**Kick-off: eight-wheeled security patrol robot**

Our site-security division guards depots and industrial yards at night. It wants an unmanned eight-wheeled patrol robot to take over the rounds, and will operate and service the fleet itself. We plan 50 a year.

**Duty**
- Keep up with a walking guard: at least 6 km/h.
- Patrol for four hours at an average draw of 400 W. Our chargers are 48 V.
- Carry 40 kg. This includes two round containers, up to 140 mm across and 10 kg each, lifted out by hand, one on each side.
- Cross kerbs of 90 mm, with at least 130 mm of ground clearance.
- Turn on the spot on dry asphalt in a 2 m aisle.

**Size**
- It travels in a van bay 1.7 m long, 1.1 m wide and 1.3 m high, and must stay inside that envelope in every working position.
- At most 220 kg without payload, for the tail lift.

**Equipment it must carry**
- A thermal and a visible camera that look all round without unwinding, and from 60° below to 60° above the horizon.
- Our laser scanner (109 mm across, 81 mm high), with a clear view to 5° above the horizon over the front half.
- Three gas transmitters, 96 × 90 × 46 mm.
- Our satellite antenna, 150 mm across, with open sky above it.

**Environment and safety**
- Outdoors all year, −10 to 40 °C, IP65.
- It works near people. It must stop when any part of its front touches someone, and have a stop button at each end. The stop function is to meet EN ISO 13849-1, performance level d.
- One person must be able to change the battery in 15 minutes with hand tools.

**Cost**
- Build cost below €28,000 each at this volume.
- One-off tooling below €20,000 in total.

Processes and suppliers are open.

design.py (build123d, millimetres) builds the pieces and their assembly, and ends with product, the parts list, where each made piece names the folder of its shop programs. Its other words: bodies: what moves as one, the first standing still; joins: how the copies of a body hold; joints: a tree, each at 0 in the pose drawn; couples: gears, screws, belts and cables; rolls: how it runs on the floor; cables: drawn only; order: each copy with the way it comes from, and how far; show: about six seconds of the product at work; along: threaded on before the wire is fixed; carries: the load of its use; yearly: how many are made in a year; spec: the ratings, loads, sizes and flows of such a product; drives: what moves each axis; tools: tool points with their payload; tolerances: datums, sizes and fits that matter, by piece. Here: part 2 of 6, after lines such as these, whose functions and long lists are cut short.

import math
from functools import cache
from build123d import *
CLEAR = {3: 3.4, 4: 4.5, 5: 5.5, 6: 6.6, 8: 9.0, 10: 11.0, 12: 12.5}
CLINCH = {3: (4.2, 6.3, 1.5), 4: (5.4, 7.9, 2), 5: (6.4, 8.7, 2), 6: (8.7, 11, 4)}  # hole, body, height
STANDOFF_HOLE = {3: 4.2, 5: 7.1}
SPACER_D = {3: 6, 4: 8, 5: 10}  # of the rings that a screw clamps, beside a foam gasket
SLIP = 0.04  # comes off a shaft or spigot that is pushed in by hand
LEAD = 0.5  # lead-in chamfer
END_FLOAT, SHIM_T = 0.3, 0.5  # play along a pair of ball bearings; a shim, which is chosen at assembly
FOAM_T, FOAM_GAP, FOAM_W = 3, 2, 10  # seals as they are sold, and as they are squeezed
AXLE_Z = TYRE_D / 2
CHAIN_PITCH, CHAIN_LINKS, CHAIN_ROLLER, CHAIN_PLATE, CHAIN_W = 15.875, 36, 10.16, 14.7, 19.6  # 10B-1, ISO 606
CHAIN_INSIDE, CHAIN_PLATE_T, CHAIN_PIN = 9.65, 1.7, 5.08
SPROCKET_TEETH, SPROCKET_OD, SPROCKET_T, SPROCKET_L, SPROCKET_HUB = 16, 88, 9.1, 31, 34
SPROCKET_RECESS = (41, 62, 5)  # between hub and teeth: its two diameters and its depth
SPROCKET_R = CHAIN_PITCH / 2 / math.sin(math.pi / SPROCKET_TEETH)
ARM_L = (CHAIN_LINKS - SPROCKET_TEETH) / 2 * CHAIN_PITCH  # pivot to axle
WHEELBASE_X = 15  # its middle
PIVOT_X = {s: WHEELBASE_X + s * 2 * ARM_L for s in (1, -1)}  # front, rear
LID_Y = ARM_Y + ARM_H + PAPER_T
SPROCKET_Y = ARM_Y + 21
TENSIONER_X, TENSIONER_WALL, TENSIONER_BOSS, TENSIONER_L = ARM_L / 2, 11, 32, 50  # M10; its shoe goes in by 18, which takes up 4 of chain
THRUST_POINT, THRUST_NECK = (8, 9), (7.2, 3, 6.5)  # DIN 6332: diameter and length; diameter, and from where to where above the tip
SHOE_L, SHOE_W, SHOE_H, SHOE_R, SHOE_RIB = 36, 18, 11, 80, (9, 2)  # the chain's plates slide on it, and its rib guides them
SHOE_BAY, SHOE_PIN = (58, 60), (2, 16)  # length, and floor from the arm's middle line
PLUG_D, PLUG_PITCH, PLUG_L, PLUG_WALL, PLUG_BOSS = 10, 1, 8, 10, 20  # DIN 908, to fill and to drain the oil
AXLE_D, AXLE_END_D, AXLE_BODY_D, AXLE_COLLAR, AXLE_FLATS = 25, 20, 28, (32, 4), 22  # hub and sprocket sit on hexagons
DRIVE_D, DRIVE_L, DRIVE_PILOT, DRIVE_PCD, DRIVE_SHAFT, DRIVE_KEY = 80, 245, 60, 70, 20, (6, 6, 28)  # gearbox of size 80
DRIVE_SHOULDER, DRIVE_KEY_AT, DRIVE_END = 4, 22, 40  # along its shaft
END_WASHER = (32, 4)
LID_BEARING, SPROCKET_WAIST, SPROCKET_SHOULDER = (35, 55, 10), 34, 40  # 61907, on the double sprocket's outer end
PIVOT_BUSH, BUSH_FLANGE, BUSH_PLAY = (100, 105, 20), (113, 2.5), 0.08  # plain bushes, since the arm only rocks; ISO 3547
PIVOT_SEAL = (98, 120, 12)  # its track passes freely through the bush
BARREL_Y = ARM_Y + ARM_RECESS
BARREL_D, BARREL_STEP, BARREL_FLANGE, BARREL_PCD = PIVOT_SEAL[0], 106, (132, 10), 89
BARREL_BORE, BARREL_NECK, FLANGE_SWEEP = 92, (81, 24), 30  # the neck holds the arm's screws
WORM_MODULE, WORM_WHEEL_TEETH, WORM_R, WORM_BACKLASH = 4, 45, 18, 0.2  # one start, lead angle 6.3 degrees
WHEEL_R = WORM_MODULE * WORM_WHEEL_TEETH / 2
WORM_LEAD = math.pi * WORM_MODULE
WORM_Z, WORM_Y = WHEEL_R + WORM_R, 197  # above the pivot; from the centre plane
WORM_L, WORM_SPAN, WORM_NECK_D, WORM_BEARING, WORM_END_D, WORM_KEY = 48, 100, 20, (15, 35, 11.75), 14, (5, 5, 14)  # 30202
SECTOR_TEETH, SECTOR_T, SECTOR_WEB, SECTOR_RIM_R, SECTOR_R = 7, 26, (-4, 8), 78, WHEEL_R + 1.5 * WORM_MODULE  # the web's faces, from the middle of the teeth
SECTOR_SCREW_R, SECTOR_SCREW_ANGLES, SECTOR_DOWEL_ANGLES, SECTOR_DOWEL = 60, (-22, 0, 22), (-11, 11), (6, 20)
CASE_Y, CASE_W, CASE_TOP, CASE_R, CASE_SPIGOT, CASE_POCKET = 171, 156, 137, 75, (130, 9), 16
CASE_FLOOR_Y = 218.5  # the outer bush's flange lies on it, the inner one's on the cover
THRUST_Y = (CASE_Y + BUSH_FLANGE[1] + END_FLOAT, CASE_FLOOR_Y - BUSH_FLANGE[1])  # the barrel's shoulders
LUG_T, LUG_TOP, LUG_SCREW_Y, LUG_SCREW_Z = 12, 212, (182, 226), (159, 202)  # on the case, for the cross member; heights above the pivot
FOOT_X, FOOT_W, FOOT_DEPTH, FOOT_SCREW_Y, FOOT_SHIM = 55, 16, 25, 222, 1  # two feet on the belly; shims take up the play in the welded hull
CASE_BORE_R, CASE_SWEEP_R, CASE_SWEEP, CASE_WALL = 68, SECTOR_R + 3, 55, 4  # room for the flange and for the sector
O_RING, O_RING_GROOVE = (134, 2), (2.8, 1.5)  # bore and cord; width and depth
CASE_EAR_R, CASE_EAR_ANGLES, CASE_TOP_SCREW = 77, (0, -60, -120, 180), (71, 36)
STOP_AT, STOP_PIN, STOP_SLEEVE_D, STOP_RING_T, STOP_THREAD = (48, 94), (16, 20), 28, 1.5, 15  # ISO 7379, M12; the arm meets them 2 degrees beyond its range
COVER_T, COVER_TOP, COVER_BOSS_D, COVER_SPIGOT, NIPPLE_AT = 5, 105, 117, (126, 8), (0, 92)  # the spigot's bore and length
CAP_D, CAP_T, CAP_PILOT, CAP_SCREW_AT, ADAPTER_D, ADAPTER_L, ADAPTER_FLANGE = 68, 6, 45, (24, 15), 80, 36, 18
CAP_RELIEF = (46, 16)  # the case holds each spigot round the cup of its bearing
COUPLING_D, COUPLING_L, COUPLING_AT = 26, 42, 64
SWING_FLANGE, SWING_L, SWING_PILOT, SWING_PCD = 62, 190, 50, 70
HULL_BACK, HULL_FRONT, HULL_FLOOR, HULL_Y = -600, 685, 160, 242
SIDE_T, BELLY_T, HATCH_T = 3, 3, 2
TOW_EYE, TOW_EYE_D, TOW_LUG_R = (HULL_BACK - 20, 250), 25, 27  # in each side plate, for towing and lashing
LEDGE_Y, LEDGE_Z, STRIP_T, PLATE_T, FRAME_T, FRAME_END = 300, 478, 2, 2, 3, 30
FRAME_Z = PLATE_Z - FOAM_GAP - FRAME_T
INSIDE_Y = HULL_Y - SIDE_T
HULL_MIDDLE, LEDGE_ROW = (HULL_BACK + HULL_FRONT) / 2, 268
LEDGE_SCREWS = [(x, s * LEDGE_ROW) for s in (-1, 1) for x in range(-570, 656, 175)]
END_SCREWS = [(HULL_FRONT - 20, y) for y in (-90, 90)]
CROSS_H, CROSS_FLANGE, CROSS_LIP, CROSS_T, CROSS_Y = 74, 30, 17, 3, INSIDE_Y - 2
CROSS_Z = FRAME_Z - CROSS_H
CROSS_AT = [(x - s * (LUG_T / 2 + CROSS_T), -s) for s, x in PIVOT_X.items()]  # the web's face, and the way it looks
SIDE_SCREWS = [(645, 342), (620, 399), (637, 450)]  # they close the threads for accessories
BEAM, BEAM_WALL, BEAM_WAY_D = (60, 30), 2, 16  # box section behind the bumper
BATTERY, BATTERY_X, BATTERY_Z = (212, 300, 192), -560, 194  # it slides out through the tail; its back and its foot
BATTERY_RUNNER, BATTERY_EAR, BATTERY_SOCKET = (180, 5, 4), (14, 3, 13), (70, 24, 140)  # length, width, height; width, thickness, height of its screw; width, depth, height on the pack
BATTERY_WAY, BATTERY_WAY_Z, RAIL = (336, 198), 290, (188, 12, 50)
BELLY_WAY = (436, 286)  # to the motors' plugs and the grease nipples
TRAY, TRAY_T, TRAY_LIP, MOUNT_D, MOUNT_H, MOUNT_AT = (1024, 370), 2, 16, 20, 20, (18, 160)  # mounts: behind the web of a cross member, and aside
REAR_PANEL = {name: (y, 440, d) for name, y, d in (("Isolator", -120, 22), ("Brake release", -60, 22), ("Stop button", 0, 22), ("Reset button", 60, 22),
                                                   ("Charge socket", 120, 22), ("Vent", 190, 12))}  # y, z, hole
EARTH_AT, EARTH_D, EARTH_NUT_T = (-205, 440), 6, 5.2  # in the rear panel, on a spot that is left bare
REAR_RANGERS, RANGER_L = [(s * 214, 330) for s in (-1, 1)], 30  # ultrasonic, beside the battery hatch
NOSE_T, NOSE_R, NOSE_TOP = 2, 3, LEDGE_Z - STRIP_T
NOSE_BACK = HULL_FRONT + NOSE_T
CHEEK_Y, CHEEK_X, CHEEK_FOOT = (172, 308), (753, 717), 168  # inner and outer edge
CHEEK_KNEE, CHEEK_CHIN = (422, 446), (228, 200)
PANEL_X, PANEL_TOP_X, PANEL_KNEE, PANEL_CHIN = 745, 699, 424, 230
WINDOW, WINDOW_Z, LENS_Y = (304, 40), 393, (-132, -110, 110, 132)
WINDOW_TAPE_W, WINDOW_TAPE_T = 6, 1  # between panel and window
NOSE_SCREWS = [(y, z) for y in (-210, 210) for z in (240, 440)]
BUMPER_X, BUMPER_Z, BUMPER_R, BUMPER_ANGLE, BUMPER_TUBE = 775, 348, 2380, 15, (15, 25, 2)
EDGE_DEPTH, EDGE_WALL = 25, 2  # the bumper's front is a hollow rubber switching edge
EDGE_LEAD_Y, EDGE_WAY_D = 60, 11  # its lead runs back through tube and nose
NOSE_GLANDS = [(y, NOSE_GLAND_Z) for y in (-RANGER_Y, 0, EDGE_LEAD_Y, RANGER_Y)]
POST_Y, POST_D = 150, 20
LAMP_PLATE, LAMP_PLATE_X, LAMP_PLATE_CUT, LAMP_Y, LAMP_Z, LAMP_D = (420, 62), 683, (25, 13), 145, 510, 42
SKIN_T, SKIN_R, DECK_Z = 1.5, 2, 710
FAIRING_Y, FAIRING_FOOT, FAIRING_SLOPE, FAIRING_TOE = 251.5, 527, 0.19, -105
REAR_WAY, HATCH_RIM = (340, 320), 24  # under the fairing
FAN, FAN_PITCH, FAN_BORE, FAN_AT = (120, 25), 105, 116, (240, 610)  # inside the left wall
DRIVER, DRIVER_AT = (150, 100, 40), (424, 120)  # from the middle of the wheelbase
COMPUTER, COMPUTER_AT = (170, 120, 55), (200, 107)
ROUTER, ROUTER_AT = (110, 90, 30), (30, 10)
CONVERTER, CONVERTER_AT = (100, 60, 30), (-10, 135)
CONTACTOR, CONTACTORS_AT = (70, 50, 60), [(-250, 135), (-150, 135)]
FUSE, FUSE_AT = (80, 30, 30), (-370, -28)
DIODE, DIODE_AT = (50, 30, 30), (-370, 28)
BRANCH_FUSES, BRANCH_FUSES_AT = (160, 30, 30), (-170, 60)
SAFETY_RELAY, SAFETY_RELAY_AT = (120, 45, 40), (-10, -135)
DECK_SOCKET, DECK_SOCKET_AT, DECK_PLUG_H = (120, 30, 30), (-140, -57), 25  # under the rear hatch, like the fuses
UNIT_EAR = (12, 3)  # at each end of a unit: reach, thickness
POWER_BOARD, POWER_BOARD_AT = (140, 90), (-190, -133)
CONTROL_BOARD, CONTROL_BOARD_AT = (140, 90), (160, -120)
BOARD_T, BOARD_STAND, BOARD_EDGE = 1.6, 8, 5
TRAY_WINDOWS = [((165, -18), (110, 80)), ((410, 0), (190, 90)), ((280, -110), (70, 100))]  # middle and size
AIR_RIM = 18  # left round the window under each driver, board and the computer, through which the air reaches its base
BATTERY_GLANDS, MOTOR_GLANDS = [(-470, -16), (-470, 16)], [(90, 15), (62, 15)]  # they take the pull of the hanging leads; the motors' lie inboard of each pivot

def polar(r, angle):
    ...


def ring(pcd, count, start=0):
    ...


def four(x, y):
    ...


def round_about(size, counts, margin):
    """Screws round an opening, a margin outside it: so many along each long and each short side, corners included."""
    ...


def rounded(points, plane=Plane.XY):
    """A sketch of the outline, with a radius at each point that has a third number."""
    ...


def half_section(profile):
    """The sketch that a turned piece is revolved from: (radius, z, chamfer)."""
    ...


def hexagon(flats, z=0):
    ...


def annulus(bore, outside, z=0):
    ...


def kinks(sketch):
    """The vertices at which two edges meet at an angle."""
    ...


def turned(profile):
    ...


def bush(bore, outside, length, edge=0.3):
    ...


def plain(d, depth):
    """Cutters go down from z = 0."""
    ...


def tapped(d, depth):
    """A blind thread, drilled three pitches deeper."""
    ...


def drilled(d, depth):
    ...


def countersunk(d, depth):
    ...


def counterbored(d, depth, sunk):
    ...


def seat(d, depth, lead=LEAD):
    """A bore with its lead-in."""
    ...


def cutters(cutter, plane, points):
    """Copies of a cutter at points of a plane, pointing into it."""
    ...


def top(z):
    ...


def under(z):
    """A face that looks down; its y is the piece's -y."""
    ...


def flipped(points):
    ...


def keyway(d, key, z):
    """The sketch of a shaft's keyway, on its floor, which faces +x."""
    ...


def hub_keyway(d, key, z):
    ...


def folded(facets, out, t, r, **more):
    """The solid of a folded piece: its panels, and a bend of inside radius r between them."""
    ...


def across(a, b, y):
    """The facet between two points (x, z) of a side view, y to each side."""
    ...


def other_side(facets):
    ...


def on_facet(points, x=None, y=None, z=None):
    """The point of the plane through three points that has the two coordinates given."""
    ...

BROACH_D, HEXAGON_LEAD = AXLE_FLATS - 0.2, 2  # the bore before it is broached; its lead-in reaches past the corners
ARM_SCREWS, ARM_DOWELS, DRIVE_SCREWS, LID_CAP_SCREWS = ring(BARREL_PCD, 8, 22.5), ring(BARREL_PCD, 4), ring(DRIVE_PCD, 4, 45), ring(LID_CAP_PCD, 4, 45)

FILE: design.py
def make_tensioner():
    """Bought: the tip of its necked thrust point lies on z = 0, and it is turned by a socket in the end of its thread."""
    (d, high), (neck, low, up) = THRUST_POINT, THRUST_NECK
    with BuildPart() as stop:
        revolve(half_section([(0, 0), (d / 2, 0, LEAD), (d / 2, low), (neck / 2, low), (neck / 2, up), (d / 2, up), (d / 2, high), (5, high), (5, TENSIONER_L, 0.9), (0, TENSIONER_L)]), Axis.Z)
        extrude(hexagon(5, TENSIONER_L), -5, mode=Mode.SUBTRACT)
    return stop.part


def make_oil_plug():
    with BuildPart() as plug:
        revolve(half_section([(0, -PLUG_L), (PLUG_D / 2, -PLUG_L, 0.6), (PLUG_D / 2, 0), (7, 0), (7, 3, 0.3), (0, 3)]), Axis.Z)
        extrude(hexagon(5, 3), -5, mode=Mode.SUBTRACT)
    return plug.part


def shoe_outline(high):
    end = high - SHOE_R + math.sqrt(SHOE_R ** 2 - SHOE_L ** 2 / 4)
    with BuildSketch() as outline:
        with BuildLine():
            Polyline((-SHOE_L / 2, end), (-SHOE_L / 2, 0), (SHOE_L / 2, 0), (SHOE_L / 2, end))
            ThreePointArc((SHOE_L / 2, end), (0, high), (-SHOE_L / 2, end))
        make_face()
    return outline.sketch


SHOE_SOCKET = (THRUST_POINT[0] + 0.1, THRUST_POINT[1] - 1)
SHOE_PINS = [(s * (THRUST_NECK[0] + SHOE_PIN[0] + 0.1) / 2, SHOE_SOCKET[1] - THRUST_NECK[1] - SHOE_PIN[0] / 2) for s in (-1, 1)]


def make_chain_shoe():
    """Its back is y = 0. It stands on the tensioner's thrust point, and two pins in the point's neck keep it there."""
    with BuildPart() as shoe:
        extrude(shoe_outline(SHOE_H), SHOE_W / 2, both=True)
        extrude(shoe_outline(SHOE_H + SHOE_RIB[1]), SHOE_RIB[0] / 2, both=True)
        add(cutters(plain(*SHOE_SOCKET), side(0), [(0, 0)]) + cutters(plain(SHOE_PIN[0], SHOE_W), top(SHOE_W / 2), SHOE_PINS), mode=Mode.SUBTRACT)
    return shoe.part


def sprocket_teeth():
    """10B, ISO 606. A gap lies on +y."""
    with BuildSketch() as teeth:
        Circle(SPROCKET_OD / 2)
        with PolarLocations(SPROCKET_R, SPROCKET_TEETH, 90):
            Circle(0.505 * CHAIN_ROLLER, mode=Mode.SUBTRACT)
            Polygon((-2, -4.7), (4.8, -7.2), (4.8, 7.2), (-2, 4.7), align=None, mode=Mode.SUBTRACT)
    return teeth.sketch


SPROCKET_PROFILE = [(BROACH_D / 2, 0, LEAD), (SPROCKET_OD / 2, 0, LEAD), (SPROCKET_OD / 2, SPROCKET_T, LEAD), (SPROCKET_HUB / 2, SPROCKET_T), (SPROCKET_HUB / 2, SPROCKET_L, LEAD),
                    (BROACH_D / 2, SPROCKET_L, LEAD)]


def make_wheel_sprocket():
    with BuildPart() as wheel:
        revolve(half_section(SPROCKET_PROFILE), Axis.Z)
        teeth = sprocket_teeth()
        with BuildSketch():
            Circle(SPROCKET_OD)
            add(teeth, mode=Mode.SUBTRACT)
        extrude(amount=SPROCKET_T, mode=Mode.SUBTRACT)
        extrude(annulus(*SPROCKET_RECESS[:2]), SPROCKET_RECESS[2], mode=Mode.SUBTRACT)
        extrude(hexagon(AXLE_FLATS), SPROCKET_L, mode=Mode.SUBTRACT)
    return wheel.part


DOUBLE_BACK, DOUBLE_JOURNAL = BARREL_Y + DRIVE_SHOULDER - SPROCKET_Y, LID_Y - SPROCKET_Y
DOUBLE_END, DOUBLE_ROWS = DOUBLE_JOURNAL + LID_BEARING[2], (0, SPROCKET_L - SPROCKET_T)
DOUBLE_PROFILE = [(DRIVE_SHAFT / 2, DOUBLE_BACK, LEAD), (16, DOUBLE_BACK, LEAD), (16, 0), (SPROCKET_OD / 2, 0), (SPROCKET_OD / 2, SPROCKET_L), (SPROCKET_SHOULDER / 2, SPROCKET_L),
                  (SPROCKET_SHOULDER / 2, DOUBLE_JOURNAL, 0.3), (LID_BEARING[0] / 2, DOUBLE_JOURNAL), (LID_BEARING[0] / 2, DOUBLE_END, LEAD), (DRIVE_SHAFT / 2, DOUBLE_END, LEAD)]


def make_double_sprocket():
    """Its hub reaches back to the shaft's shoulder; its journal runs in the lid's bearing, which takes most of the chains' pull off the gearbox."""
    with BuildPart() as wheel:
        revolve(half_section(DOUBLE_PROFILE), Axis.Z)
        with BuildSketch(top(SPROCKET_T)):
            Circle(SPROCKET_OD)
            Circle(SPROCKET_WAIST / 2, mode=Mode.SUBTRACT)
        extrude(amount=SPROCKET_L - 2 * SPROCKET_T, mode=Mode.SUBTRACT)
        teeth = sprocket_teeth()
        with BuildSketch(*map(top, DOUBLE_ROWS)):
            Circle(SPROCKET_OD)
            add(teeth, mode=Mode.SUBTRACT)
        extrude(amount=SPROCKET_T, mode=Mode.SUBTRACT)
        extrude(annulus(*SPROCKET_RECESS[:2]), SPROCKET_RECESS[2], mode=Mode.SUBTRACT)
        extrude(annulus(*SPROCKET_RECESS[:2], SPROCKET_L), -SPROCKET_RECESS[2], mode=Mode.SUBTRACT)
        extrude(hub_keyway(DRIVE_SHAFT, DRIVE_KEY, DOUBLE_BACK), DOUBLE_END - DOUBLE_BACK, mode=Mode.SUBTRACT)
    return wheel.part


def make_end_washer():
    with BuildPart() as piece:
        revolve(half_section(bush(CLEAR[6], *END_WASHER)), Axis.Z)
        add(cutters(countersunk(6, END_WASHER[1]), top(END_WASHER[1]), [(0, 0)]), mode=Mode.SUBTRACT)
    return piece.part


def make_chain():
    """Bought, 10B-1, round two sprockets at x = 0 and x = ARM_L."""
    run, step, pins = ARM_L / CHAIN_PITCH, 360 / SPROCKET_TEETH, []
    for s in range(CHAIN_LINKS // 2):
        pins.append(Vector(s * CHAIN_PITCH, SPROCKET_R) if s < run else Vector(ARM_L, 0) + Vector(polar(SPROCKET_R, 90 - (s - run) * step)))
    pins += [Vector(ARM_L, 0) - p for p in pins]
    links = [Location((p + q) / 2, math.degrees(math.atan2(q.Y - p.Y, q.X - p.X))) for p, q in zip(pins, pins[1:] + pins[:1])]
    with BuildPart() as chain:
        for start, plates in ((CHAIN_INSIDE / 2, links[::2]), (CHAIN_INSIDE / 2 + CHAIN_PLATE_T + 0.2, links[1::2])):
            with BuildSketch(top(start), top(-start - CHAIN_PLATE_T)):
                with Locations(*plates):
                    SlotCenterToCenter(CHAIN_PITCH, CHAIN_PLATE)
            extrude(amount=CHAIN_PLATE_T)
        with Locations(*pins):
            Cylinder(CHAIN_ROLLER / 2, CHAIN_INSIDE)
            Cylinder(CHAIN_PIN / 2, CHAIN_W)
    return chain.part


DRIVE_SOCKETS = [(-9, 34, -232), (9, 34, -232)]  # for power and brake, and for the encoder


def make_drive_motor():
    """Bought: planetary gearbox, servo motor, brake and encoder in one line; z = 0 is the gearbox's face."""
    r = DRIVE_D / 2
    with BuildPart() as motor:
        revolve(half_section([(12.6, 3), (DRIVE_PILOT / 2 - 0.02, 3, LEAD), (DRIVE_PILOT / 2 - 0.02, 0), (r, 0, LEAD), (r, -100, 1), (r - 2, -100), (r - 2, -104), (r, -104, 1), (r, -185, 1),
                              (r - 3, -185), (r - 3, -218, 2), (24, -218), (24, -DRIVE_L, 2), (0, -DRIVE_L), (0, -30), (12.6, -30)]), Axis.Z)
        add(cutters(plain(6, 10), top(0), DRIVE_SCREWS), mode=Mode.SUBTRACT)
        with Locations(*DRIVE_SOCKETS):
            Cylinder(8, 20, rotation=(-90, 0, 0), align=(Align.CENTER, Align.CENTER, Align.MAX))
    return motor.part


def make_drive_shaft():
    with BuildPart() as shaft:
        revolve(half_section([(0, -29.9), (12.5, -29.9), (12.5, DRIVE_SHOULDER), (DRIVE_SHAFT / 2, DRIVE_SHOULDER), (DRIVE_SHAFT / 2, DRIVE_END, LEAD), (0, DRIVE_END)]), Axis.Z)
        extrude(keyway(DRIVE_SHAFT, DRIVE_KEY, DRIVE_KEY_AT), DRIVE_KEY[1], mode=Mode.SUBTRACT)
        add(cutters(plain(6, 16), top(DRIVE_END), [(0, 0)]), mode=Mode.SUBTRACT)
    return shaft.part


# ================================================================ Pivots; y up, z away from the centre plane
SECTOR_Y = WORM_Y + SECTOR_WEB[1]  # its face on the barrel's flange
SECTOR_SCREWS, SECTOR_DOWELS = ([polar(SECTOR_SCREW_R, 90 + a) for a in angles] for angles in (SECTOR_SCREW_ANGLES, SECTOR_DOWEL_ANGLES))
JOURNAL_R, JOURNAL_ENDS = (PIVOT_BUSH[0] - BUSH_PLAY) / 2, (THRUST_Y[0] - PIVOT_BUSH[2], THRUST_Y[1] + PIVOT_BUSH[2])
BARREL_PROFILE = [(r, y - BARREL_Y, *edge) for r, y, *edge in [
    (BARREL_BORE / 2, JOURNAL_ENDS[0], LEAD), (JOURNAL_R, JOURNAL_ENDS[0], 1), (JOURNAL_R, THRUST_Y[0]),
    ((BARREL_STEP - SLIP) / 2, THRUST_Y[0], 0.3), ((BARREL_STEP - SLIP) / 2, SECTOR_Y), (BARREL_FLANGE[0] / 2, SECTOR_Y, LEAD),
    (BARREL_FLANGE[0] / 2, SECTOR_Y + BARREL_FLANGE[1], LEAD), (BUSH_FLANGE[0] / 2 - 1, SECTOR_Y + BARREL_FLANGE[1]), (BUSH_FLANGE[0] / 2 - 1, THRUST_Y[1], 0.3),
    (JOURNAL_R, THRUST_Y[1]), (JOURNAL_R, JOURNAL_ENDS[1]), ((BARREL_D - SLIP) / 2, JOURNAL_ENDS[1] + 2),
    ((BARREL_D - SLIP) / 2, BARREL_Y - 2.5), (BARREL_D / 2 - 0.9, BARREL_Y),  # a lead-in of 20 degrees for the seal
    (BARREL_NECK[0] / 2, BARREL_Y, LEAD), (BARREL_NECK[0] / 2, BARREL_Y - BARREL_NECK[1], LEAD), (BARREL_BORE / 2, BARREL_Y - BARREL_NECK[1])]]


def make_pivot_bush():
    """Bought; the underside of its flange lies on z = 0."""
    (bore, outside, length), (flange, thick) = PIVOT_BUSH, BUSH_FLANGE
    return turned([(bore / 2, thick - length), (outside / 2, thick - length, LEAD), (outside / 2, 0), (flange / 2, 0), (flange / 2, thick), (bore / 2, thick, LEAD)])


def barrel_flange():
    """It is left standing only under the worm sector."""
    with BuildSketch() as flange:
        Circle(BARREL_FLANGE[0] / 2 + 1)
        Polygon((0, 0), polar(2 * WHEEL_R, 90 - FLANGE_SWEEP), polar(2 * WHEEL_R, 90 + FLANGE_SWEEP), align=None, mode=Mode.INTERSECT)
        Circle(BUSH_FLANGE[0] / 2 - LEAD)
        fillet(ShapeList(kinks(flange.sketch_local)).sort_by_distance((0, 0, 0))[:2], 8)
    return flange.sketch


def make_barrel():
    with BuildPart() as barrel:
        revolve(half_section(BARREL_PROFILE), Axis.Z)
        left = barrel_flange()
        with BuildSketch(top(SECTOR_Y - BARREL_Y)):
            Circle(BARREL_FLANGE[0])
            add(left, mode=Mode.SUBTRACT)
        extrude(amount=BARREL_FLANGE[1], mode=Mode.SUBTRACT)
        add(cutters(tapped(5, 14), top(0), ARM_SCREWS) + cutters(drilled(5, 9), top(0), ARM_DOWELS), mode=Mode.SUBTRACT)
        flange = under(SECTOR_Y - BARREL_Y)
        add(cutters(plain(6, BARREL_FLANGE[1]), flange, flipped(SECTOR_SCREWS)) + cutters(plain(SECTOR_DOWEL[0], BARREL_FLANGE[1]), flange, flipped(SECTOR_DOWELS)), mode=Mode.SUBTRACT)
    return barrel.part


WORM_TIP_R, WORM_ROOT_R = WORM_R + WORM_MODULE, WORM_R - 1.25 * WORM_MODULE
WORM_FLANK = math.tan(math.radians(20))
THROAT_R, GAP_FLOOR_R = WORM_R - WORM_MODULE, WORM_R + 1.3 * WORM_MODULE  # the sector's tips and roots, from the worm's axis
SECTOR_GAPS = [(k - SECTOR_TEETH / 2) * 360 / WORM_WHEEL_TEETH for k in range(SECTOR_TEETH + 1)]


def sector_outline(inner=BARREL_STEP / 2):
    with BuildSketch() as outline:
        Circle(SECTOR_R)
        Circle(inner, mode=Mode.SUBTRACT)
        Polygon((0, 0), polar(2 * WHEEL_R, 90 + SECTOR_GAPS[0]), polar(2 * WHEEL_R, 90 + SECTOR_GAPS[-1]), align=None, mode=Mode.INTERSECT)
    return outline.sketch


def sector_flank(r, z, s):
    """A point on the right (s = 1) or left flank of a gap on +y: the furthest that the worm's thread reaches, as the wheel turns that point past it."""
    def reach(turned_by):
        x, below = r * math.sin(turned_by), WORM_Z - r * math.cos(turned_by)
        radius = math.hypot(below, z)
        thread = WORM_LEAD / 4 + WORM_BACKLASH / 2 + (WORM_R - radius) * WORM_FLANK - s * WORM_LEAD * math.atan2(z, below) / math.tau
        return turned_by + (thread - x) / WHEEL_R if radius < WORM_TIP_R + 1.5 * WORM_MODULE else 0

    angle = max(reach(math.radians(k / 10)) for k in range(-250, 251))
    return s * r * math.sin(angle), r * math.cos(angle)


def sector_gap():
    """The room between two teeth, which wraps round the worm and touches it along a line."""
    sections = []
    for k in range(-3, 4):
        z = (SECTOR_T / 2 + 0.5) * k / 3
        root, tip = WORM_Z - math.sqrt(GAP_FLOOR_R ** 2 - z ** 2), SECTOR_R + 0.3
        with BuildSketch(top(z)) as section:
            with BuildLine():
                left, right = ([sector_flank(root + (tip - root) * (j / 6) ** 1.5, z, s) for j in range(7)] for s in (-1, 1))
                Line(left[0], right[0])
                Spline(*right)
                Line(right[-1], left[-1])
                Spline(*left[::-1])
            make_face()
        sections.append(section.sketch)
    with BuildPart() as gap:
        loft(sections)
    return gap.part


def make_sector():
    """Seven teeth of a throated 45-tooth worm wheel, right-handed."""
    with BuildPart() as sector:
        extrude(Pos(0, 0, SECTOR_WEB[0]) * sector_outline(), SECTOR_WEB[1] - SECTOR_WEB[0])
        extrude(sector_outline(SECTOR_RIM_R), SECTOR_T / 2, both=True)
        Torus(WORM_Z, THROAT_R, mode=Mode.SUBTRACT)
        face = top(SECTOR_WEB[1])
        add(cutters(seat(BARREL_STEP, 1), face, [(0, 0)]), mode=Mode.SUBTRACT)
        add(cutters(plain(CLEAR[6], SECTOR_T), face, SECTOR_SCREWS) + cutters(plain(SECTOR_DOWEL[0], SECTOR_T), face, SECTOR_DOWELS), mode=Mode.SUBTRACT)
        gap = sector_gap()
        add([Rot(0, 0, angle) * gap for angle in SECTOR_GAPS], mode=Mode.SUBTRACT)
    return sector.part


WORM_GROOVE = WORM_LEAD / 2 - 2.5 * WORM_MODULE * WORM_FLANK + 0.1  # at its root
WORM_JOURNAL, WORM_KEY_AT = WORM_SPAN / 2 + WORM_BEARING[2] + 1.25, COUPLING_AT + 9
WORM_PROFILE = [(0, -WORM_JOURNAL), (WORM_BEARING[0] / 2, -WORM_JOURNAL, LEAD), (WORM_BEARING[0] / 2, -WORM_SPAN / 2), (WORM_NECK_D / 2, -WORM_SPAN / 2, 0.3), (WORM_NECK_D / 2, -WORM_L / 2),
                (WORM_TIP_R, -WORM_L / 2, 2), (WORM_TIP_R, WORM_L / 2, 2), (WORM_NECK_D / 2, WORM_L / 2), (WORM_NECK_D / 2, WORM_SPAN / 2, 0.3), (WORM_BEARING[0] / 2, WORM_SPAN / 2),
                (WORM_BEARING[0] / 2, COUPLING_AT, 0.2), ((WORM_END_D - SLIP / 2) / 2, COUPLING_AT), ((WORM_END_D - SLIP / 2) / 2, COUPLING_AT + 18, LEAD), (0, COUPLING_AT + 18)]


def make_worm():
    """One start, right-handed; at z = 0 its groove faces +x."""
    wide = WORM_GROOVE / 2 + (WORM_TIP_R + 0.5 - WORM_ROOT_R) * WORM_FLANK
    with BuildPart() as worm:
        revolve(half_section(WORM_PROFILE), Axis.Z)
        section = half_section([(WORM_ROOT_R, -WORM_GROOVE / 2), (WORM_TIP_R + 0.5, -wide), (WORM_TIP_R + 0.5, wide), (WORM_ROOT_R, WORM_GROOVE / 2)])
        turn = Solid.sweep(section.face(), Wire([Edge.make_helix(WORM_LEAD, WORM_LEAD, WORM_R)]), is_frenet=True)
        for k in range(-3, 3):
            add(Pos(0, 0, k * WORM_LEAD) * turn, mode=Mode.SUBTRACT, clean=False)
        extrude(keyway(WORM_END_D, WORM_KEY, WORM_KEY_AT), WORM_KEY[1], mode=Mode.SUBTRACT, clean=False)
    return worm.part


CASE_SCREWS = [polar(CASE_EAR_R, a) for a in CASE_EAR_ANGLES] + [(s * CASE_TOP_SCREW[0], CASE_TOP_SCREW[1]) for s in (-1, 1)]
STOPS = [(s * STOP_AT[0], STOP_AT[1]) for s in (-1, 1)]
CAP_SCREWS = four(*CAP_SCREW_AT)
FOOT_Z = HULL_FLOOR + BELLY_T + FOOT_SHIM - AXLE_Z
FOOT_HOLES = [(s * FOOT_X, FOOT_SCREW_Y - INSIDE_Y) for s in (-1, 1)]
LUG_HOLES = [(z, y - INSIDE_Y) for z in LUG_SCREW_Z for y in LUG_SCREW_Y]


def case_outline(height, *bars):
    """bars: the middle and the size of each thing that stands out from it."""
    with BuildSketch() as outline:
        add(rounded([(-CASE_W / 2, 0), (CASE_W / 2, 0), (CASE_W / 2, height, 3), (-CASE_W / 2, height, 3)]))
        Circle(CASE_R)
        with Locations(*CASE_SCREWS[:4]):
            Circle(7)
        for middle, size in bars:
            with Locations(middle):
                RectangleRounded(*size, 1)
        offset(amount=10)
        offset(amount=-10)  # blends them in
    return outline.sketch


def case_body(feet=False):
    """The case's outline with its lug, and with its feet."""
    return case_outline(CASE_TOP, ((0, LUG_TOP / 2), (LUG_T, LUG_TOP)), *[((x, FOOT_Z / 2), (FOOT_W, -FOOT_Z)) for x, _ in FOOT_HOLES if feet])


def case_room():
    x = CASE_W / 2 - CASE_WALL
    y = x / math.tan(math.radians(CASE_SWEEP))
    with BuildSketch() as room:
        Circle(CASE_SWEEP_R)
        Polygon((0, 0), (x, y), (x, CASE_TOP), (-x, CASE_TOP), (-x, y), align=None, mode=Mode.INTERSECT)
        Circle(CASE_BORE_R)
        fillet(kinks(room.sketch_local), 10)
    return room.sketch


def case_pocket():
    """One on each side of the rib under the lug, round the stop pin's boss."""
    rib, boss, edge, roof = LUG_T / 2, STOP_AT[0] - 12, CASE_W / 2 - CASE_WALL, CASE_TOP - CASE_WALL
    half = [(rib, CASE_R, 10), (boss, CASE_R, 10), (boss, STOP_AT[1] + 12, 12), (edge, STOP_AT[1] + 12, 10), (edge, roof, 10), (rib, roof, 10)]
    with BuildSketch() as pocket:
        add(rounded(half))
        mirror(about=Plane.YZ)
    return pocket.sketch


def o_ring_groove():
    return annulus(O_RING[0], O_RING[0] + 2 * O_RING_GROOVE[0])


def make_pivot_case():
    """z = 0 is the face on the hull's side plate."""
    back, shoulder = CASE_Y - INSIDE_Y, CASE_FLOOR_Y - INSIDE_Y
    with BuildPart() as case:
        extrude(case_body(), back, dir=(0, 0, 1))
        extrude(case_body(feet=True), -FOOT_DEPTH, dir=(0, 0, 1))
        revolve(half_section([(0, 0), (CASE_SPIGOT[0] / 2, 0), (CASE_SPIGOT[0] / 2, CASE_SPIGOT[1], LEAD), (0, CASE_SPIGOT[1])]), Axis.Z)
        extrude(Pos(0, 0, back) * case_room(), shoulder - back, mode=Mode.SUBTRACT)
        add(cutters(seat(*PIVOT_BUSH[1:]), under(shoulder), [(0, 0)]), mode=Mode.SUBTRACT)
        add(cutters(seat(PIVOT_SEAL[1], PIVOT_SEAL[2]), top(CASE_SPIGOT[1]), [(0, 0)]), mode=Mode.SUBTRACT)
        extrude(case_pocket(), -CASE_POCKET, mode=Mode.SUBTRACT)
        extrude(o_ring_groove(), -O_RING_GROOVE[1], mode=Mode.SUBTRACT)
        add(cutters(tapped(6, 16), top(0), CASE_SCREWS) + cutters(tapped(12, STOP_THREAD), top(0), STOPS) + cutters(tapped(5, 13), under(back), flipped(CASE_SCREWS)), mode=Mode.SUBTRACT)
        add(cutters(tapped(8, 18), side(FOOT_Z), FOOT_HOLES) + cutters(plain(8, LUG_T), flank(LUG_T / 2), LUG_HOLES), mode=Mode.SUBTRACT)  # M8
        for s in (-1, 1):  # the worm's bore, with a cap or the motor on either end
            end = Plane((s * CASE_W / 2, WORM_Z, WORM_Y - INSIDE_Y), x_dir=(0, 1, 0), z_dir=(s, 0, 0))
            add(cutters(plain(CAP_PILOT, CASE_W / 2), end, [(0, 0)]), mode=Mode.SUBTRACT)
            add(cutters(seat(*CAP_RELIEF), end, [(0, 0)]) + cutters(tapped(5, 12), end, CAP_SCREWS), mode=Mode.SUBTRACT)
    return case.part


COVER_BACK = BUSH_FLANGE[1] - PIVOT_BUSH[2]


def make_pivot_cover():
    """z = 0 is the face on the case; its boss carries the inner bush."""
    spigot, (bore, reach) = CASE_BORE_R - SLIP / 2, COVER_SPIGOT
    with BuildPart() as cover:
        extrude(case_outline(COVER_TOP), -COVER_T)
        revolve(half_section([(bore / 2, 0), (spigot, 0), (spigot, reach, LEAD), (bore / 2, reach)]), Axis.Z)
        Cylinder(COVER_BOSS_D / 2, -COVER_BACK, align=(Align.CENTER, Align.CENTER, Align.MAX))
        add(cutters(seat(PIVOT_BUSH[1], -COVER_BACK), top(0), [(0, 0)]) + cutters(plain(CLEAR[5], COVER_T), top(0), CASE_SCREWS), mode=Mode.SUBTRACT)
        add(cutters(plain(6, COVER_T), top(0), [NIPPLE_AT]), mode=Mode.SUBTRACT)  # M6
    return cover.part


CAP_REACH, CAP_R, CUP_R = CASE_W / 2 - WORM_SPAN / 2 - WORM_BEARING[2], (CAP_PILOT - SLIP) / 2, WORM_BEARING[1] / 2  # to the back of the bearing's cup
CAP_SPIGOT = [(CUP_R, -CAP_REACH - 10, LEAD), (CAP_R, -CAP_REACH - 10, LEAD), (CAP_R, 0), (CAP_D / 2, 0, LEAD)]
CAP_PROFILE = [(0, 0), (14.5, 0), (14.5, SHIM_T - CAP_REACH), (CUP_R, SHIM_T - CAP_REACH), *CAP_SPIGOT, (CAP_D / 2, CAP_T, 1), (0, CAP_T)]
ADAPTER_PROFILE = [(14.5, -CAP_REACH), (CUP_R, -CAP_REACH), *CAP_SPIGOT, (CAP_D / 2, ADAPTER_L - ADAPTER_FLANGE), (ADAPTER_D / 2, ADAPTER_L - ADAPTER_FLANGE, LEAD), (ADAPTER_D / 2, ADAPTER_L, LEAD),
                   (SWING_PILOT / 2, ADAPTER_L, LEAD), (SWING_PILOT / 2, ADAPTER_L - 4), (21.5, ADAPTER_L - 4, LEAD), (21.5, 8), (14.5, -8)]
ADAPTER_SUNK = 14
SWING_SCREWS = ring(SWING_PCD, 4, 45)
COUPLING_PROFILE = bush(WORM_END_D, COUPLING_D, COUPLING_L, 0.2)


def make_worm_cap():
    with BuildPart() as cap:
        revolve(half_section(CAP_PROFILE), Axis.Z)
        add(cutters(plain(CLEAR[5], CAP_T), top(CAP_T), CAP_SCREWS), mode=Mode.SUBTRACT)
    return cap.part


def make_motor_adapter():
    with BuildPart() as adapter:
        revolve(half_section(ADAPTER_PROFILE), Axis.Z)
        add(cutters(counterbored(5, ADAPTER_L, ADAPTER_SUNK), top(ADAPTER_L), CAP_SCREWS), mode=Mode.SUBTRACT)
        add(cutters(tapped(5, 13.5), top(ADAPTER_L), SWING_SCREWS), mode=Mode.SUBTRACT)
    return adapter.part


def make_coupling():
    with BuildPart() as sleeve:
        revolve(half_section(COUPLING_PROFILE), Axis.Z)
        extrude(hub_keyway(WORM_END_D, WORM_KEY, 0), COUPLING_L, mode=Mode.SUBTRACT)
    return sleeve.part


SWING_FACE = CASE_W / 2 + ADAPTER_L  # along the worm
SWING_SHOULDER = COUPLING_AT + COUPLING_L + 0.3 - SWING_FACE


SWING_SOCKETS = [(-40, 0, 150), (-40, 0, 177)]


def make_swing_motor():
    """Bought: planetary gearbox with a square flange, and servo motor; the shaft points to -z."""
    with BuildPart() as motor:
        with BuildSketch():
            RectangleRounded(SWING_FLANGE, SWING_FLANGE, 6)
        extrude(amount=8)
        revolve(half_section([(8.6, -3), (SWING_PILOT / 2 - 0.02, -3, LEAD), (SWING_PILOT / 2 - 0.02, 0), (29, 0), (29, 70), (27, 70), (27, SWING_L, 2), (0, SWING_L), (0, 20), (8.6, 20)]), Axis.Z)
        with BuildSketch(top(70)):
            RegularPolygon(30, 8, major_radius=False, rotation=22.5)
        extrude(amount=95)
        with Locations(*SWING_SOCKETS):
            Cylinder(8, 18, rotation=(0, 90, 0), align=(Align.CENTER, Align.CENTER, Align.MIN))
        add(cutters(plain(8.6 * 2, 20), under(0), [(0, 0)]) + cutters(plain(CLEAR[5], 8), top(8), SWING_SCREWS), mode=Mode.SUBTRACT)
    return motor.part


def make_swing_shaft():
    end = COUPLING_AT + 20 - SWING_FACE
    with BuildPart() as shaft:
        revolve(half_section([(0, end), (WORM_END_D / 2, end, LEAD), (WORM_END_D / 2, SWING_SHOULDER), (8.5, SWING_SHOULDER), (8.5, 19.9), (0, 19.9)]), Axis.Z)
        extrude(keyway(WORM_END_D, WORM_KEY, end + 10), WORM_KEY[1], mode=Mode.SUBTRACT)
    return shaft.part

# ================================================================ Lower hull; pieces in the robot's own frame
def side(y):
    """A plane along the robot that looks toward -y: its x is forward, its y up."""
    return Plane((0, y, 0), x_dir=(1, 0, 0), z_dir=(0, -1, 0))


def ahead(x):
    """A plane that looks forward: its x is the robot's y, its y up."""
    return Plane((x, 0, 0), x_dir=(0, 1, 0), z_dir=(1, 0, 0))


HULL_SECTION = [(HULL_FRONT, FRAME_Z), (HULL_FRONT, HULL_FLOOR), (HULL_BACK, HULL_FLOOR), (HULL_BACK, FRAME_Z)]
PIVOTS = [(x, AXLE_Z) for x in PIVOT_X.values()]
FOOT_SCREWS = [(x + u, y) for x, _ in PIVOTS for u, y in four(FOOT_X, FOOT_SCREW_Y)]
FAN_SCREWS = four(FAN_PITCH / 2, FAN_PITCH / 2)
POSTS = [(-POST_Y, BUMPER_Z), (POST_Y, BUMPER_Z)]
BELLY_SCREWS, REAR_SCREWS = round_about(BELLY_WAY, (4, 3), HATCH_RIM / 2), round_about(REAR_WAY, (4, 4), HATCH_RIM / 2)
BATTERY_SCREWS = round_about(BATTERY_WAY, (4, 3), HATCH_RIM / 2)
TAIL_PLANE = Plane((HULL_BACK, 0, BATTERY_WAY_Z), x_dir=(0, -1, 0), z_dir=(-1, 0, 0))


def foam_gasket(size, middle, screws, d):
    """A narrow frame of closed-cell EPDM along a rectangle, widened round the spacer of each screw."""
    hole = SPACER_D[d] + 0.4
    with BuildPart() as gasket:
        with BuildSketch():
            with Locations(middle):
                RectangleRounded(size[0] + FOAM_W, size[1] + FOAM_W, 4)
                RectangleRounded(size[0] - FOAM_W, size[1] - FOAM_W, 4, mode=Mode.SUBTRACT)
            with Locations(*screws):
                Circle(hole / 2 + 5)
                Circle(hole / 2, mode=Mode.SUBTRACT)
        extrude(amount=FOAM_T)
    return gasket.part


def hatch(way, screws, d, thickness):
    with BuildPart() as plate:
        with BuildSketch():
            RectangleRounded(way[0] + 2 * HATCH_RIM, way[1] + 2 * HATCH_RIM, HATCH_RIM / 2)
        extrude(amount=thickness)
        add(cutters(plain(CLEAR[d], thickness), top(thickness), screws), mode=Mode.SUBTRACT)
    return plate.part


def make_belly_hatch():
    return hatch(BELLY_WAY, BELLY_SCREWS, 5, HATCH_T)


def make_belly_hatch_gasket():
    return foam_gasket([side + HATCH_RIM for side in BELLY_WAY], (0, 0), BELLY_SCREWS, 5)


def air_way(plane, thickness):
    """Cutters for the opening and the screws under an air filter."""
    return cutters(plain(FAN_BORE, thickness), plane, [(0, 0)]) + cutters(plain(CLEAR[4], thickness), plane, FAN_SCREWS)


def make_battery_hatch():
    with BuildPart() as plate:
        add(hatch(BATTERY_WAY, BATTERY_SCREWS, 5, HATCH_T))
        add(air_way(top(HATCH_T), HATCH_T), mode=Mode.SUBTRACT)
    return plate.part


def make_battery_hatch_gasket():
    return foam_gasket([side + HATCH_RIM for side in BATTERY_WAY], (0, 0), BATTERY_SCREWS, 5)


def make_side_plate():
    with BuildPart() as plate:
        extrude(rounded([(*p, 7) if 0 < k < 3 else p for k, p in enumerate(HULL_SECTION)]), SIDE_T, dir=(0, 0, 1))
        with BuildSketch():
            with Locations(TOW_EYE):
                Circle(TOW_LUG_R)
                Rectangle(TOW_LUG_R, 2 * TOW_LUG_R, align=(Align.MIN, Align.CENTER))
                Circle(TOW_EYE_D / 2, mode=Mode.SUBTRACT)
        extrude(amount=SIDE_T)
        face = top(SIDE_T)
        add(cutters(plain(CASE_SPIGOT[0] + 0.4, SIDE_T), face, PIVOTS) + cutters(plain(CLINCH[5][0], SIDE_T), face, SIDE_SCREWS), mode=Mode.SUBTRACT)
        for d, points in ((6, CASE_SCREWS), (12, STOPS)):
            add(cutters(plain(CLEAR[d], SIDE_T), face, [(x + u, z + v) for x, z in PIVOTS for u, v in points]), mode=Mode.SUBTRACT)
    return plate.part


BELLY_FOLD = dict(facets=[across(HULL_SECTION[k], HULL_SECTION[k + 1], INSIDE_Y) for k in (1, 2, 0)], out=(0, 0, -1), t=BELLY_T, r=4)


def make_belly():
    with BuildPart() as belly:
        add(folded(**BELLY_FOLD))
        front = ahead(HULL_FRONT)
        add(cutters(plain(CLEAR[6], BELLY_T), front, NOSE_SCREWS) + cutters(plain(CLEAR[8], BELLY_T), front, POSTS), mode=Mode.SUBTRACT)
        add(cutters(plain(12.4, BELLY_T), front, NOSE_GLANDS) + cutters(plain(CLINCH[5][0], BELLY_T), top(HULL_FLOOR + BELLY_T), BELLY_SCREWS), mode=Mode.SUBTRACT)
        with BuildSketch(top(HULL_FLOOR)):
            RectangleRounded(*BELLY_WAY, 5)
        extrude(amount=BELLY_T, mode=Mode.SUBTRACT)
        with BuildSketch(TAIL_PLANE):
            RectangleRounded(*BATTERY_WAY, 5)
        extrude(amount=-BELLY_T, mode=Mode.SUBTRACT)
        add(cutters(plain(CLINCH[5][0], BELLY_T), TAIL_PLANE, BATTERY_SCREWS), mode=Mode.SUBTRACT)
        for y, z, d in REAR_PANEL.values():
            add(cutters(plain(d + 0.4, BELLY_T), ahead(HULL_BACK + BELLY_T), [(y, z)]), mode=Mode.SUBTRACT)
        add(cutters(plain(EARTH_D, BELLY_T), ahead(HULL_BACK + BELLY_T), [EARTH_AT]), mode=Mode.SUBTRACT)
        add(cutters(plain(16.4, BELLY_T), ahead(HULL_BACK + BELLY_T), REAR_RANGERS) + cutters(plain(CLEAR[8], BELLY_T), top(HULL_FLOOR + BELLY_T), FOOT_SCREWS), mode=Mode.SUBTRACT)
    return belly.part


def make_ledge_frame():
    with BuildPart() as plate:
        extrude(rounded([(HULL_BACK, -LEDGE_Y, 10), (HULL_FRONT, -LEDGE_Y, 3), (HULL_FRONT, LEDGE_Y, 3), (HULL_BACK, LEDGE_Y, 10)]), FRAME_T)
        with BuildSketch():
            with Locations((HULL_MIDDLE, 0)):
                RectangleRounded(HULL_FRONT - HULL_BACK - 2 * FRAME_END, 2 * INSIDE_Y, 10)
        extrude(amount=FRAME_T, mode=Mode.SUBTRACT)
        add(cutters(plain(STANDOFF_HOLE[5], FRAME_T), top(FRAME_T), LEDGE_SCREWS) + cutters(plain(CLINCH[5][0], FRAME_T), top(FRAME_T), END_SCREWS), mode=Mode.SUBTRACT)
    return plate.part


def make_hull_gasket():
    return foam_gasket((2 * (END_SCREWS[0][0] - HULL_MIDDLE), 2 * LEDGE_ROW), (HULL_MIDDLE, 0), LEDGE_SCREWS + END_SCREWS, 5)


def make_ledge_strip():
    """z = 0 lies on the top plate, y = 0 under its row of screws."""
    with BuildPart() as strip:
        with BuildSketch():
            with Locations((HULL_MIDDLE, 0)):
                RectangleRounded(HULL_FRONT - HULL_BACK, 2 * (LEDGE_Y - LEDGE_ROW), 4)
        extrude(amount=STRIP_T)
        add(cutters(plain(CLEAR[5], STRIP_T), top(STRIP_T), [(x, 0) for x, y in LEDGE_SCREWS if y > 0]), mode=Mode.SUBTRACT)
    return strip.part


BEAM_Y = INSIDE_Y - 0.1
CROSS_FOLD = dict(facets=[across((0, 0), (0, CROSS_H), CROSS_Y), across((0, CROSS_H), (-CROSS_FLANGE, CROSS_H), CROSS_Y), across((CROSS_LIP, 0), (0, 0), CROSS_Y)], out=(1, 0, 0), t=CROSS_T, r=CROSS_T)
CROSS_SCREWS = [(s * y, AXLE_Z + z - CROSS_Z) for s in (-1, 1) for y in LUG_SCREW_Y for z in LUG_SCREW_Z]
CROSS_MOUNTS = [(-MOUNT_AT[0], s * MOUNT_AT[1]) for s in (-1, 1)]
TRAY_MOUNTS = [(x + way * u, y) for x, way in CROSS_AT for u, y in CROSS_MOUNTS]


def make_cross_member():
    """With the two pivot cases, which stand on the belly, it makes a portal that carries the wheels' overhang."""
    with BuildPart() as member:
        add(folded(**CROSS_FOLD))
        add(cutters(plain(CLEAR[8] + 1, CROSS_T), ahead(0), CROSS_SCREWS) + cutters(plain(CLINCH[6][0], CROSS_T), top(CROSS_H), CROSS_MOUNTS), mode=Mode.SUBTRACT)
        add(cutters(plain(40, CROSS_T), ahead(0), [(y, CROSS_H / 2 - 1) for y in range(-120, 121, 60)]), mode=Mode.SUBTRACT)  # lightening
    return member.part


BEAM_HOLES = [(0, y) for y, _ in POSTS]


def make_bumper_beam():
    """Takes a knock on the bumper to the side plates: 12 kN on both posts give 120 MPa. The bolted bumper bends first, at 9 kN."""
    with BuildPart() as beam:
        with BuildSketch(side(0)):
            with Locations((0, BEAM[0] / 2)):
                Rectangle(BEAM[1], BEAM[0])
                Rectangle(BEAM[1] - 2 * BEAM_WALL, BEAM[0] - 2 * BEAM_WALL, mode=Mode.SUBTRACT)
        extrude(amount=BEAM_Y, both=True)
        add(cutters(plain(CLEAR[8], BEAM_WALL), top(BEAM_WALL), BEAM_HOLES) + cutters(plain(BEAM_WAY_D, BEAM_WALL), top(BEAM[0]), BEAM_HOLES), mode=Mode.SUBTRACT)
    return beam.part


RAIL_Z = HULL_FLOOR + BELLY_T
RAIL_Y = (BATTERY[1] + RAIL[1]) / 2 + 0.5
RAIL_SCREWS = [(s * RAIL_Y, BATTERY_Z + BATTERY_EAR[2]) for s in (-1, 1)]
RAIL_SLOT = BATTERY_RUNNER[2] + 0.5


def rail_slot(beyond=0):
    with BuildSketch(side(RAIL[1] / 2)) as slot:
        with Locations((0, BATTERY_Z - RAIL_Z)):
            Rectangle(RAIL[0] + 2 * beyond, RAIL_SLOT, align=(Align.CENTER, Align.MIN))
    return slot.sketch


RAIL_ENDS = [Plane((s * RAIL[0] / 2, 0, RAIL_SCREWS[0][1] - RAIL_Z), z_dir=(s, 0, 0)) for s in (-1, 1)]


def make_battery_rail():
    """Stands on edge; the battery's runner slides in the slot on its +y side. Both ends are tapped, so that it serves left and right."""
    with BuildPart() as rail:
        Box(*RAIL, align=(Align.CENTER, Align.CENTER, Align.MIN))
        extrude(rail_slot(), BATTERY_RUNNER[1], mode=Mode.SUBTRACT)
        add([end.location * tapped(6, 15) for end in RAIL_ENDS], mode=Mode.SUBTRACT)
    return rail.part


def unit_screws(size, at=(0, 0)):
    """A unit on the tray is screwed from above, through an ear at each end."""
    return [(at[0] + s * (size[0] + UNIT_EAR[0]) / 2, at[1]) for s in (-1, 1)]


def board_holes(size, at=(0, 0)):
    return [(at[0] + x, at[1] + y) for x, y in four(size[0] / 2 - BOARD_EDGE, size[1] / 2 - BOARD_EDGE)]


def driver_at(sx, sy):
    return WHEELBASE_X + sx * DRIVER_AT[0], sy * DRIVER_AT[1]


def motor_glands(sx, sy):
    return [(PIVOT_X[sx] - sx * x, sy * y) for x, y in MOTOR_GLANDS]


UNITS = [*[("Servo driver", DRIVER, driver_at(*corner)) for corner in four(1, 1)], *[("Contactor", CONTACTOR, at) for at in CONTACTORS_AT],
         ("Computer", COMPUTER, COMPUTER_AT), ("Router", ROUTER, ROUTER_AT), ("Converter", CONVERTER, CONVERTER_AT), ("Main fuse", FUSE, FUSE_AT), ("Charge diode", DIODE, DIODE_AT),
         ("Branch fuses", BRANCH_FUSES, BRANCH_FUSES_AT), ("Safety relay", SAFETY_RELAY, SAFETY_RELAY_AT), ("Deck socket", DECK_SOCKET, DECK_SOCKET_AT)]
AIR_WINDOWS = [(at, (size[0] - 2 * AIR_RIM, size[1] - 2 * AIR_RIM)) for size, at in (
    *[(DRIVER, driver_at(*corner)) for corner in four(1, 1)], (COMPUTER, COMPUTER_AT), (POWER_BOARD, POWER_BOARD_AT), (CONTROL_BOARD, CONTROL_BOARD_AT))]
TRAY_GLANDS = BATTERY_GLANDS + [p for corner in four(1, 1) for p in motor_glands(*corner)]
UNIT_SCREWS = [p for _, size, at in UNITS for p in unit_screws(size, at)]
BOARD_SCREWS = board_holes(POWER_BOARD, POWER_BOARD_AT) + board_holes(CONTROL_BOARD, CONTROL_BOARD_AT)
TRAY_X = (WHEELBASE_X - TRAY[0] / 2, WHEELBASE_X + TRAY[0] / 2)
TRAY_FOLD = dict(facets=[across((TRAY_X[0], 0), (TRAY_X[1], 0), TRAY[1] / 2),
                         *[[(TRAY_X[0], y, 0), (TRAY_X[1], y, 0), (TRAY_X[1], y, TRAY_LIP), (TRAY_X[0], y, TRAY_LIP)] for y in (-TRAY[1] / 2, TRAY[1] / 2)]], out=(0, 0, -1), t=TRAY_T, r=2)


def make_tray():
    with BuildPart() as tray:
        add(folded(**TRAY_FOLD))
        face = top(TRAY_T)
        for d, points in ((CLINCH[4][0], UNIT_SCREWS), (STANDOFF_HOLE[3], BOARD_SCREWS), (CLEAR[6], TRAY_MOUNTS), (16.4, TRAY_GLANDS)):
            add(cutters(plain(d, TRAY_T), face, points), mode=Mode.SUBTRACT)
        with BuildSketch():
            for middle, size in TRAY_WINDOWS + AIR_WINDOWS:
                with Locations(middle):
                    RectangleRounded(*size, 15)
        extrude(amount=TRAY_T, mode=Mode.SUBTRACT)
    return tray.part


def board(size):
    with BuildPart() as pcb:
        Box(*size, BOARD_T, align=(Align.CENTER, Align.CENTER, Align.MIN))
        add(cutters(plain(3.2, BOARD_T), top(BOARD_T), board_holes(size)), mode=Mode.SUBTRACT)
    return pcb.part


def make_power_board():
    return board(POWER_BOARD)


def make_control_board():
    return board(CONTROL_BOARD)


# ================================================================ Nose and bumper
def cheek_facets():
    (inner, outer), (front, flank) = CHEEK_Y, CHEEK_X
    knee = [(front, inner, CHEEK_KNEE[0]), (flank, outer, CHEEK_KNEE[1])]
    chin = [(front, inner, CHEEK_CHIN[0]), (flank, outer, CHEEK_CHIN[1])]
    brow, foot = (NOSE_BACK, outer, NOSE_TOP), (NOSE_BACK, outer, CHEEK_FOOT)
    inner_brow, inner_foot = on_facet([*knee, brow], y=inner, z=NOSE_TOP), on_facet([*chin, foot], x=NOSE_BACK, y=inner)
    return [[knee[0], knee[1], chin[1], chin[0]], [knee[0], knee[1], brow, inner_brow], [chin[0], chin[1], foot, inner_foot],
            [knee[1], chin[1], foot, brow], [knee[0], chin[0], inner_foot, (NOSE_BACK, inner, NOSE_TOP), inner_brow]]


LEFT_CHEEK_FOLD = dict(facets=cheek_facets(), out=(1, 0, 0), t=NOSE_T, r=NOSE_R, stands=ahead(NOSE_BACK))
RIGHT_CHEEK_FOLD = dict(LEFT_CHEEK_FOLD, facets=other_side(cheek_facets()))
PANEL_SECTION = [(PANEL_TOP_X, NOSE_TOP), (PANEL_X, PANEL_KNEE), (PANEL_X, PANEL_CHIN), (NOSE_BACK, CHEEK_FOOT)]
PANEL_FOLD = dict(facets=[across(PANEL_SECTION[k], PANEL_SECTION[k + 1], CHEEK_Y[0] - 0.1) for k in (1, 0, 2)], out=(1, 0, 0), t=NOSE_T, r=NOSE_R, stands=ahead(NOSE_BACK))
BUTTON_PLANE = Plane(((PANEL_TOP_X + PANEL_X) / 2, 0, (NOSE_TOP + PANEL_KNEE) / 2), x_dir=(0, 1, 0), z_dir=(NOSE_TOP - PANEL_KNEE, 0, PANEL_X - PANEL_TOP_X))


def make_left_cheek():
    with BuildPart() as cheek:
        add(folded(**LEFT_CHEEK_FOLD))
    return cheek.part


def make_right_cheek():
    with BuildPart() as cheek:
        add(mirror(make_left_cheek(), Plane.XZ, mode=Mode.PRIVATE))
    return cheek.part


def make_nose_panel():
    with BuildPart() as panel:
        add(folded(**PANEL_FOLD))
        with BuildSketch(ahead(PANEL_X)):
            with Locations((0, WINDOW_Z)):
                RectangleRounded(*WINDOW, 5)
            with Locations(*POSTS):
                Circle(POST_D / 2 + 0.5)
        extrude(amount=-NOSE_T, mode=Mode.SUBTRACT)
        add(cutters(plain(22.4, NOSE_T), BUTTON_PLANE, [(0, 0)]) + cutters(plain(EDGE_WAY_D, NOSE_T), ahead(PANEL_X), [(EDGE_LEAD_Y, BUMPER_Z)]), mode=Mode.SUBTRACT)
    return panel.part


def make_nose_back():
    """Its x is the robot's y, its y up."""
    inner, outer = CHEEK_Y
    foot = cheek_facets()[2][3][2]
    with BuildPart() as back:
        extrude(rounded([(-outer, CHEEK_FOOT, 2), (-inner, foot), (inner, foot), (outer, CHEEK_FOOT, 2), (outer, NOSE_TOP - 2.5, 2), (-outer, NOSE_TOP - 2.5, 2)]), NOSE_T)
        with BuildSketch():
            with Locations((0, 322)):
                RectangleRounded(2 * inner - 12, 270, 15)
            with Locations((0, (NOSE_SCREWS[0][1] + NOSE_SCREWS[1][1]) / 2)):  # wider between the screws, where the hull's front covers it
                RectangleRounded(2 * INSIDE_Y - 12, 160, 15)
        extrude(amount=NOSE_T, mode=Mode.SUBTRACT)
        add(cutters(plain(CLINCH[6][0], NOSE_T), top(NOSE_T), NOSE_SCREWS), mode=Mode.SUBTRACT)
    return back.part


def make_nose_window():
    with BuildPart() as window:
        with BuildSketch():
            RectangleRounded(WINDOW[0] + 16, WINDOW[1] + 12, 6)
            with Locations(*[(y, 0) for y in LENS_Y]):
                Circle(8.2, mode=Mode.SUBTRACT)
        extrude(amount=3)
    return window.part


def make_window_tape():
    """Bought on the roll and laid round the opening. It gives in shear as the pane grows and shrinks on the aluminium."""
    with BuildPart() as tape:
        with BuildSketch():
            RectangleRounded(WINDOW[0] + 2 * WINDOW_TAPE_W, WINDOW[1] + 2 * WINDOW_TAPE_W, 5 + WINDOW_TAPE_W)
            RectangleRounded(*WINDOW, 5, mode=Mode.SUBTRACT)
        extrude(amount=WINDOW_TAPE_T)
    return tape.part


BUMPER_MID_R = BUMPER_R - BUMPER_TUBE[0] / 2


def make_bumper():
    """Rectangular tube, rolled about the z axis."""
    w, h, wall = BUMPER_TUBE
    with BuildPart() as bumper:
        with BuildSketch(Plane.XZ.rotated((0, 0, -BUMPER_ANGLE / 2))):
            with Locations((BUMPER_MID_R, 0)):
                RectangleRounded(w, h, 2 * wall)
                RectangleRounded(w - 2 * wall, h - 2 * wall, wall, mode=Mode.SUBTRACT)
        revolve(axis=Axis.Z, revolution_arc=BUMPER_ANGLE)
        add(cutters(plain(EDGE_WAY_D, w + 2), ahead(BUMPER_R), [(EDGE_LEAD_Y, 0)]), mode=Mode.SUBTRACT)
    return bumper.part


def make_safety_edge():
    """Bought, with its ends sealed, and drawn as it lies on the tube. It switches after 4 and gives 15 more."""
    half, front = BUMPER_TUBE[1] / 2, BUMPER_R + EDGE_DEPTH
    section = lambda less: [(BUMPER_R + less, less - half), (front - less, less - half, 7 - less), (front - less, half - less, 7 - less), (BUMPER_R + less, half - less)]
    with BuildPart() as edge:
        for less, angle, mode in ((0, BUMPER_ANGLE, Mode.ADD), (EDGE_WALL, BUMPER_ANGLE - 0.2, Mode.SUBTRACT)):
            revolve(rounded(section(less), Plane.XZ.rotated((0, 0, -angle / 2))), Axis.Z, angle, mode=mode)
        add(cutters(plain(4, 3 * EDGE_WALL), ahead(BUMPER_R + 2 * EDGE_WALL), [(EDGE_LEAD_Y, 0)]), mode=Mode.SUBTRACT)  # its lead is potted in
    return edge.part


def make_tube_plug():
    w, h, wall = BUMPER_TUBE
    with BuildPart() as plug:
        with BuildSketch():
            RectangleRounded(w, h, 2 * wall)
        extrude(amount=4)
        with BuildSketch():
            RectangleRounded(w - 2 * wall - 2.4, h - 2 * wall - 2.4, 0.5)
        extrude(amount=-13)
        with BuildSketch(*[top(-3 * k) for k in range(1, 5)]):  # ribs, as they lie on the tube's wall
            RectangleRounded(w - 2 * wall, h - 2 * wall, wall)
        extrude(amount=0.9)
    return plug.part


POST_L = round(BUMPER_X - BUMPER_R + math.sqrt((BUMPER_R - BUMPER_TUBE[0]) ** 2 - (POST_Y + POST_D / 2) ** 2) - HULL_FRONT - 0.05, 1)
POST_PROFILE = [(0, 0), (POST_D / 2, 0, LEAD), (POST_D / 2, POST_L, LEAD), (0, POST_L)]


def make_bumper_post():
    with BuildPart() as post:
        revolve(half_section(POST_PROFILE), Axis.Z)
        add(cutters(tapped(8, 20), under(0), [(0, 0)]), mode=Mode.SUBTRACT)
    return post.part


def lamp_plate_facets():
    (half, high), (cut_y, cut_z), x = (LAMP_PLATE[0] / 2, NOSE_TOP + LAMP_PLATE[1]), LAMP_PLATE_CUT, LAMP_PLATE_X
    face = [(-half, NOSE_TOP), (half, NOSE_TOP), (half, high - cut_z), (half - cut_y, high), (cut_y - half, high), (-half, high - cut_z)]
    return [[(x, y, z) for y, z in face], across((x, NOSE_TOP), (x - 30, NOSE_TOP), half)]


LAMP_PLATE_FOLD = dict(facets=lamp_plate_facets(), out=(1, 0, 0), t=2, r=2)
LAMPS = [(-LAMP_Y, LAMP_Z), (LAMP_Y, LAMP_Z)]


def make_lamp_plate():
    with BuildPart() as plate:
        add(folded(**LAMP_PLATE_FOLD))
        add(cutters(plain(30.4, 2), ahead(LAMP_PLATE_X), LAMPS) + cutters(plain(CLEAR[5], 2), top(NOSE_TOP + 2), END_SCREWS), mode=Mode.SUBTRACT)
    return plate.part


# ================================================================ Upper hull and covers
def fairing_z(x):
    return DECK_Z + FAIRING_SLOPE * x


WALL_TOP = DECK_Z - SKIN_T - FOAM_GAP
WALL_BACK = HULL_BACK + 8
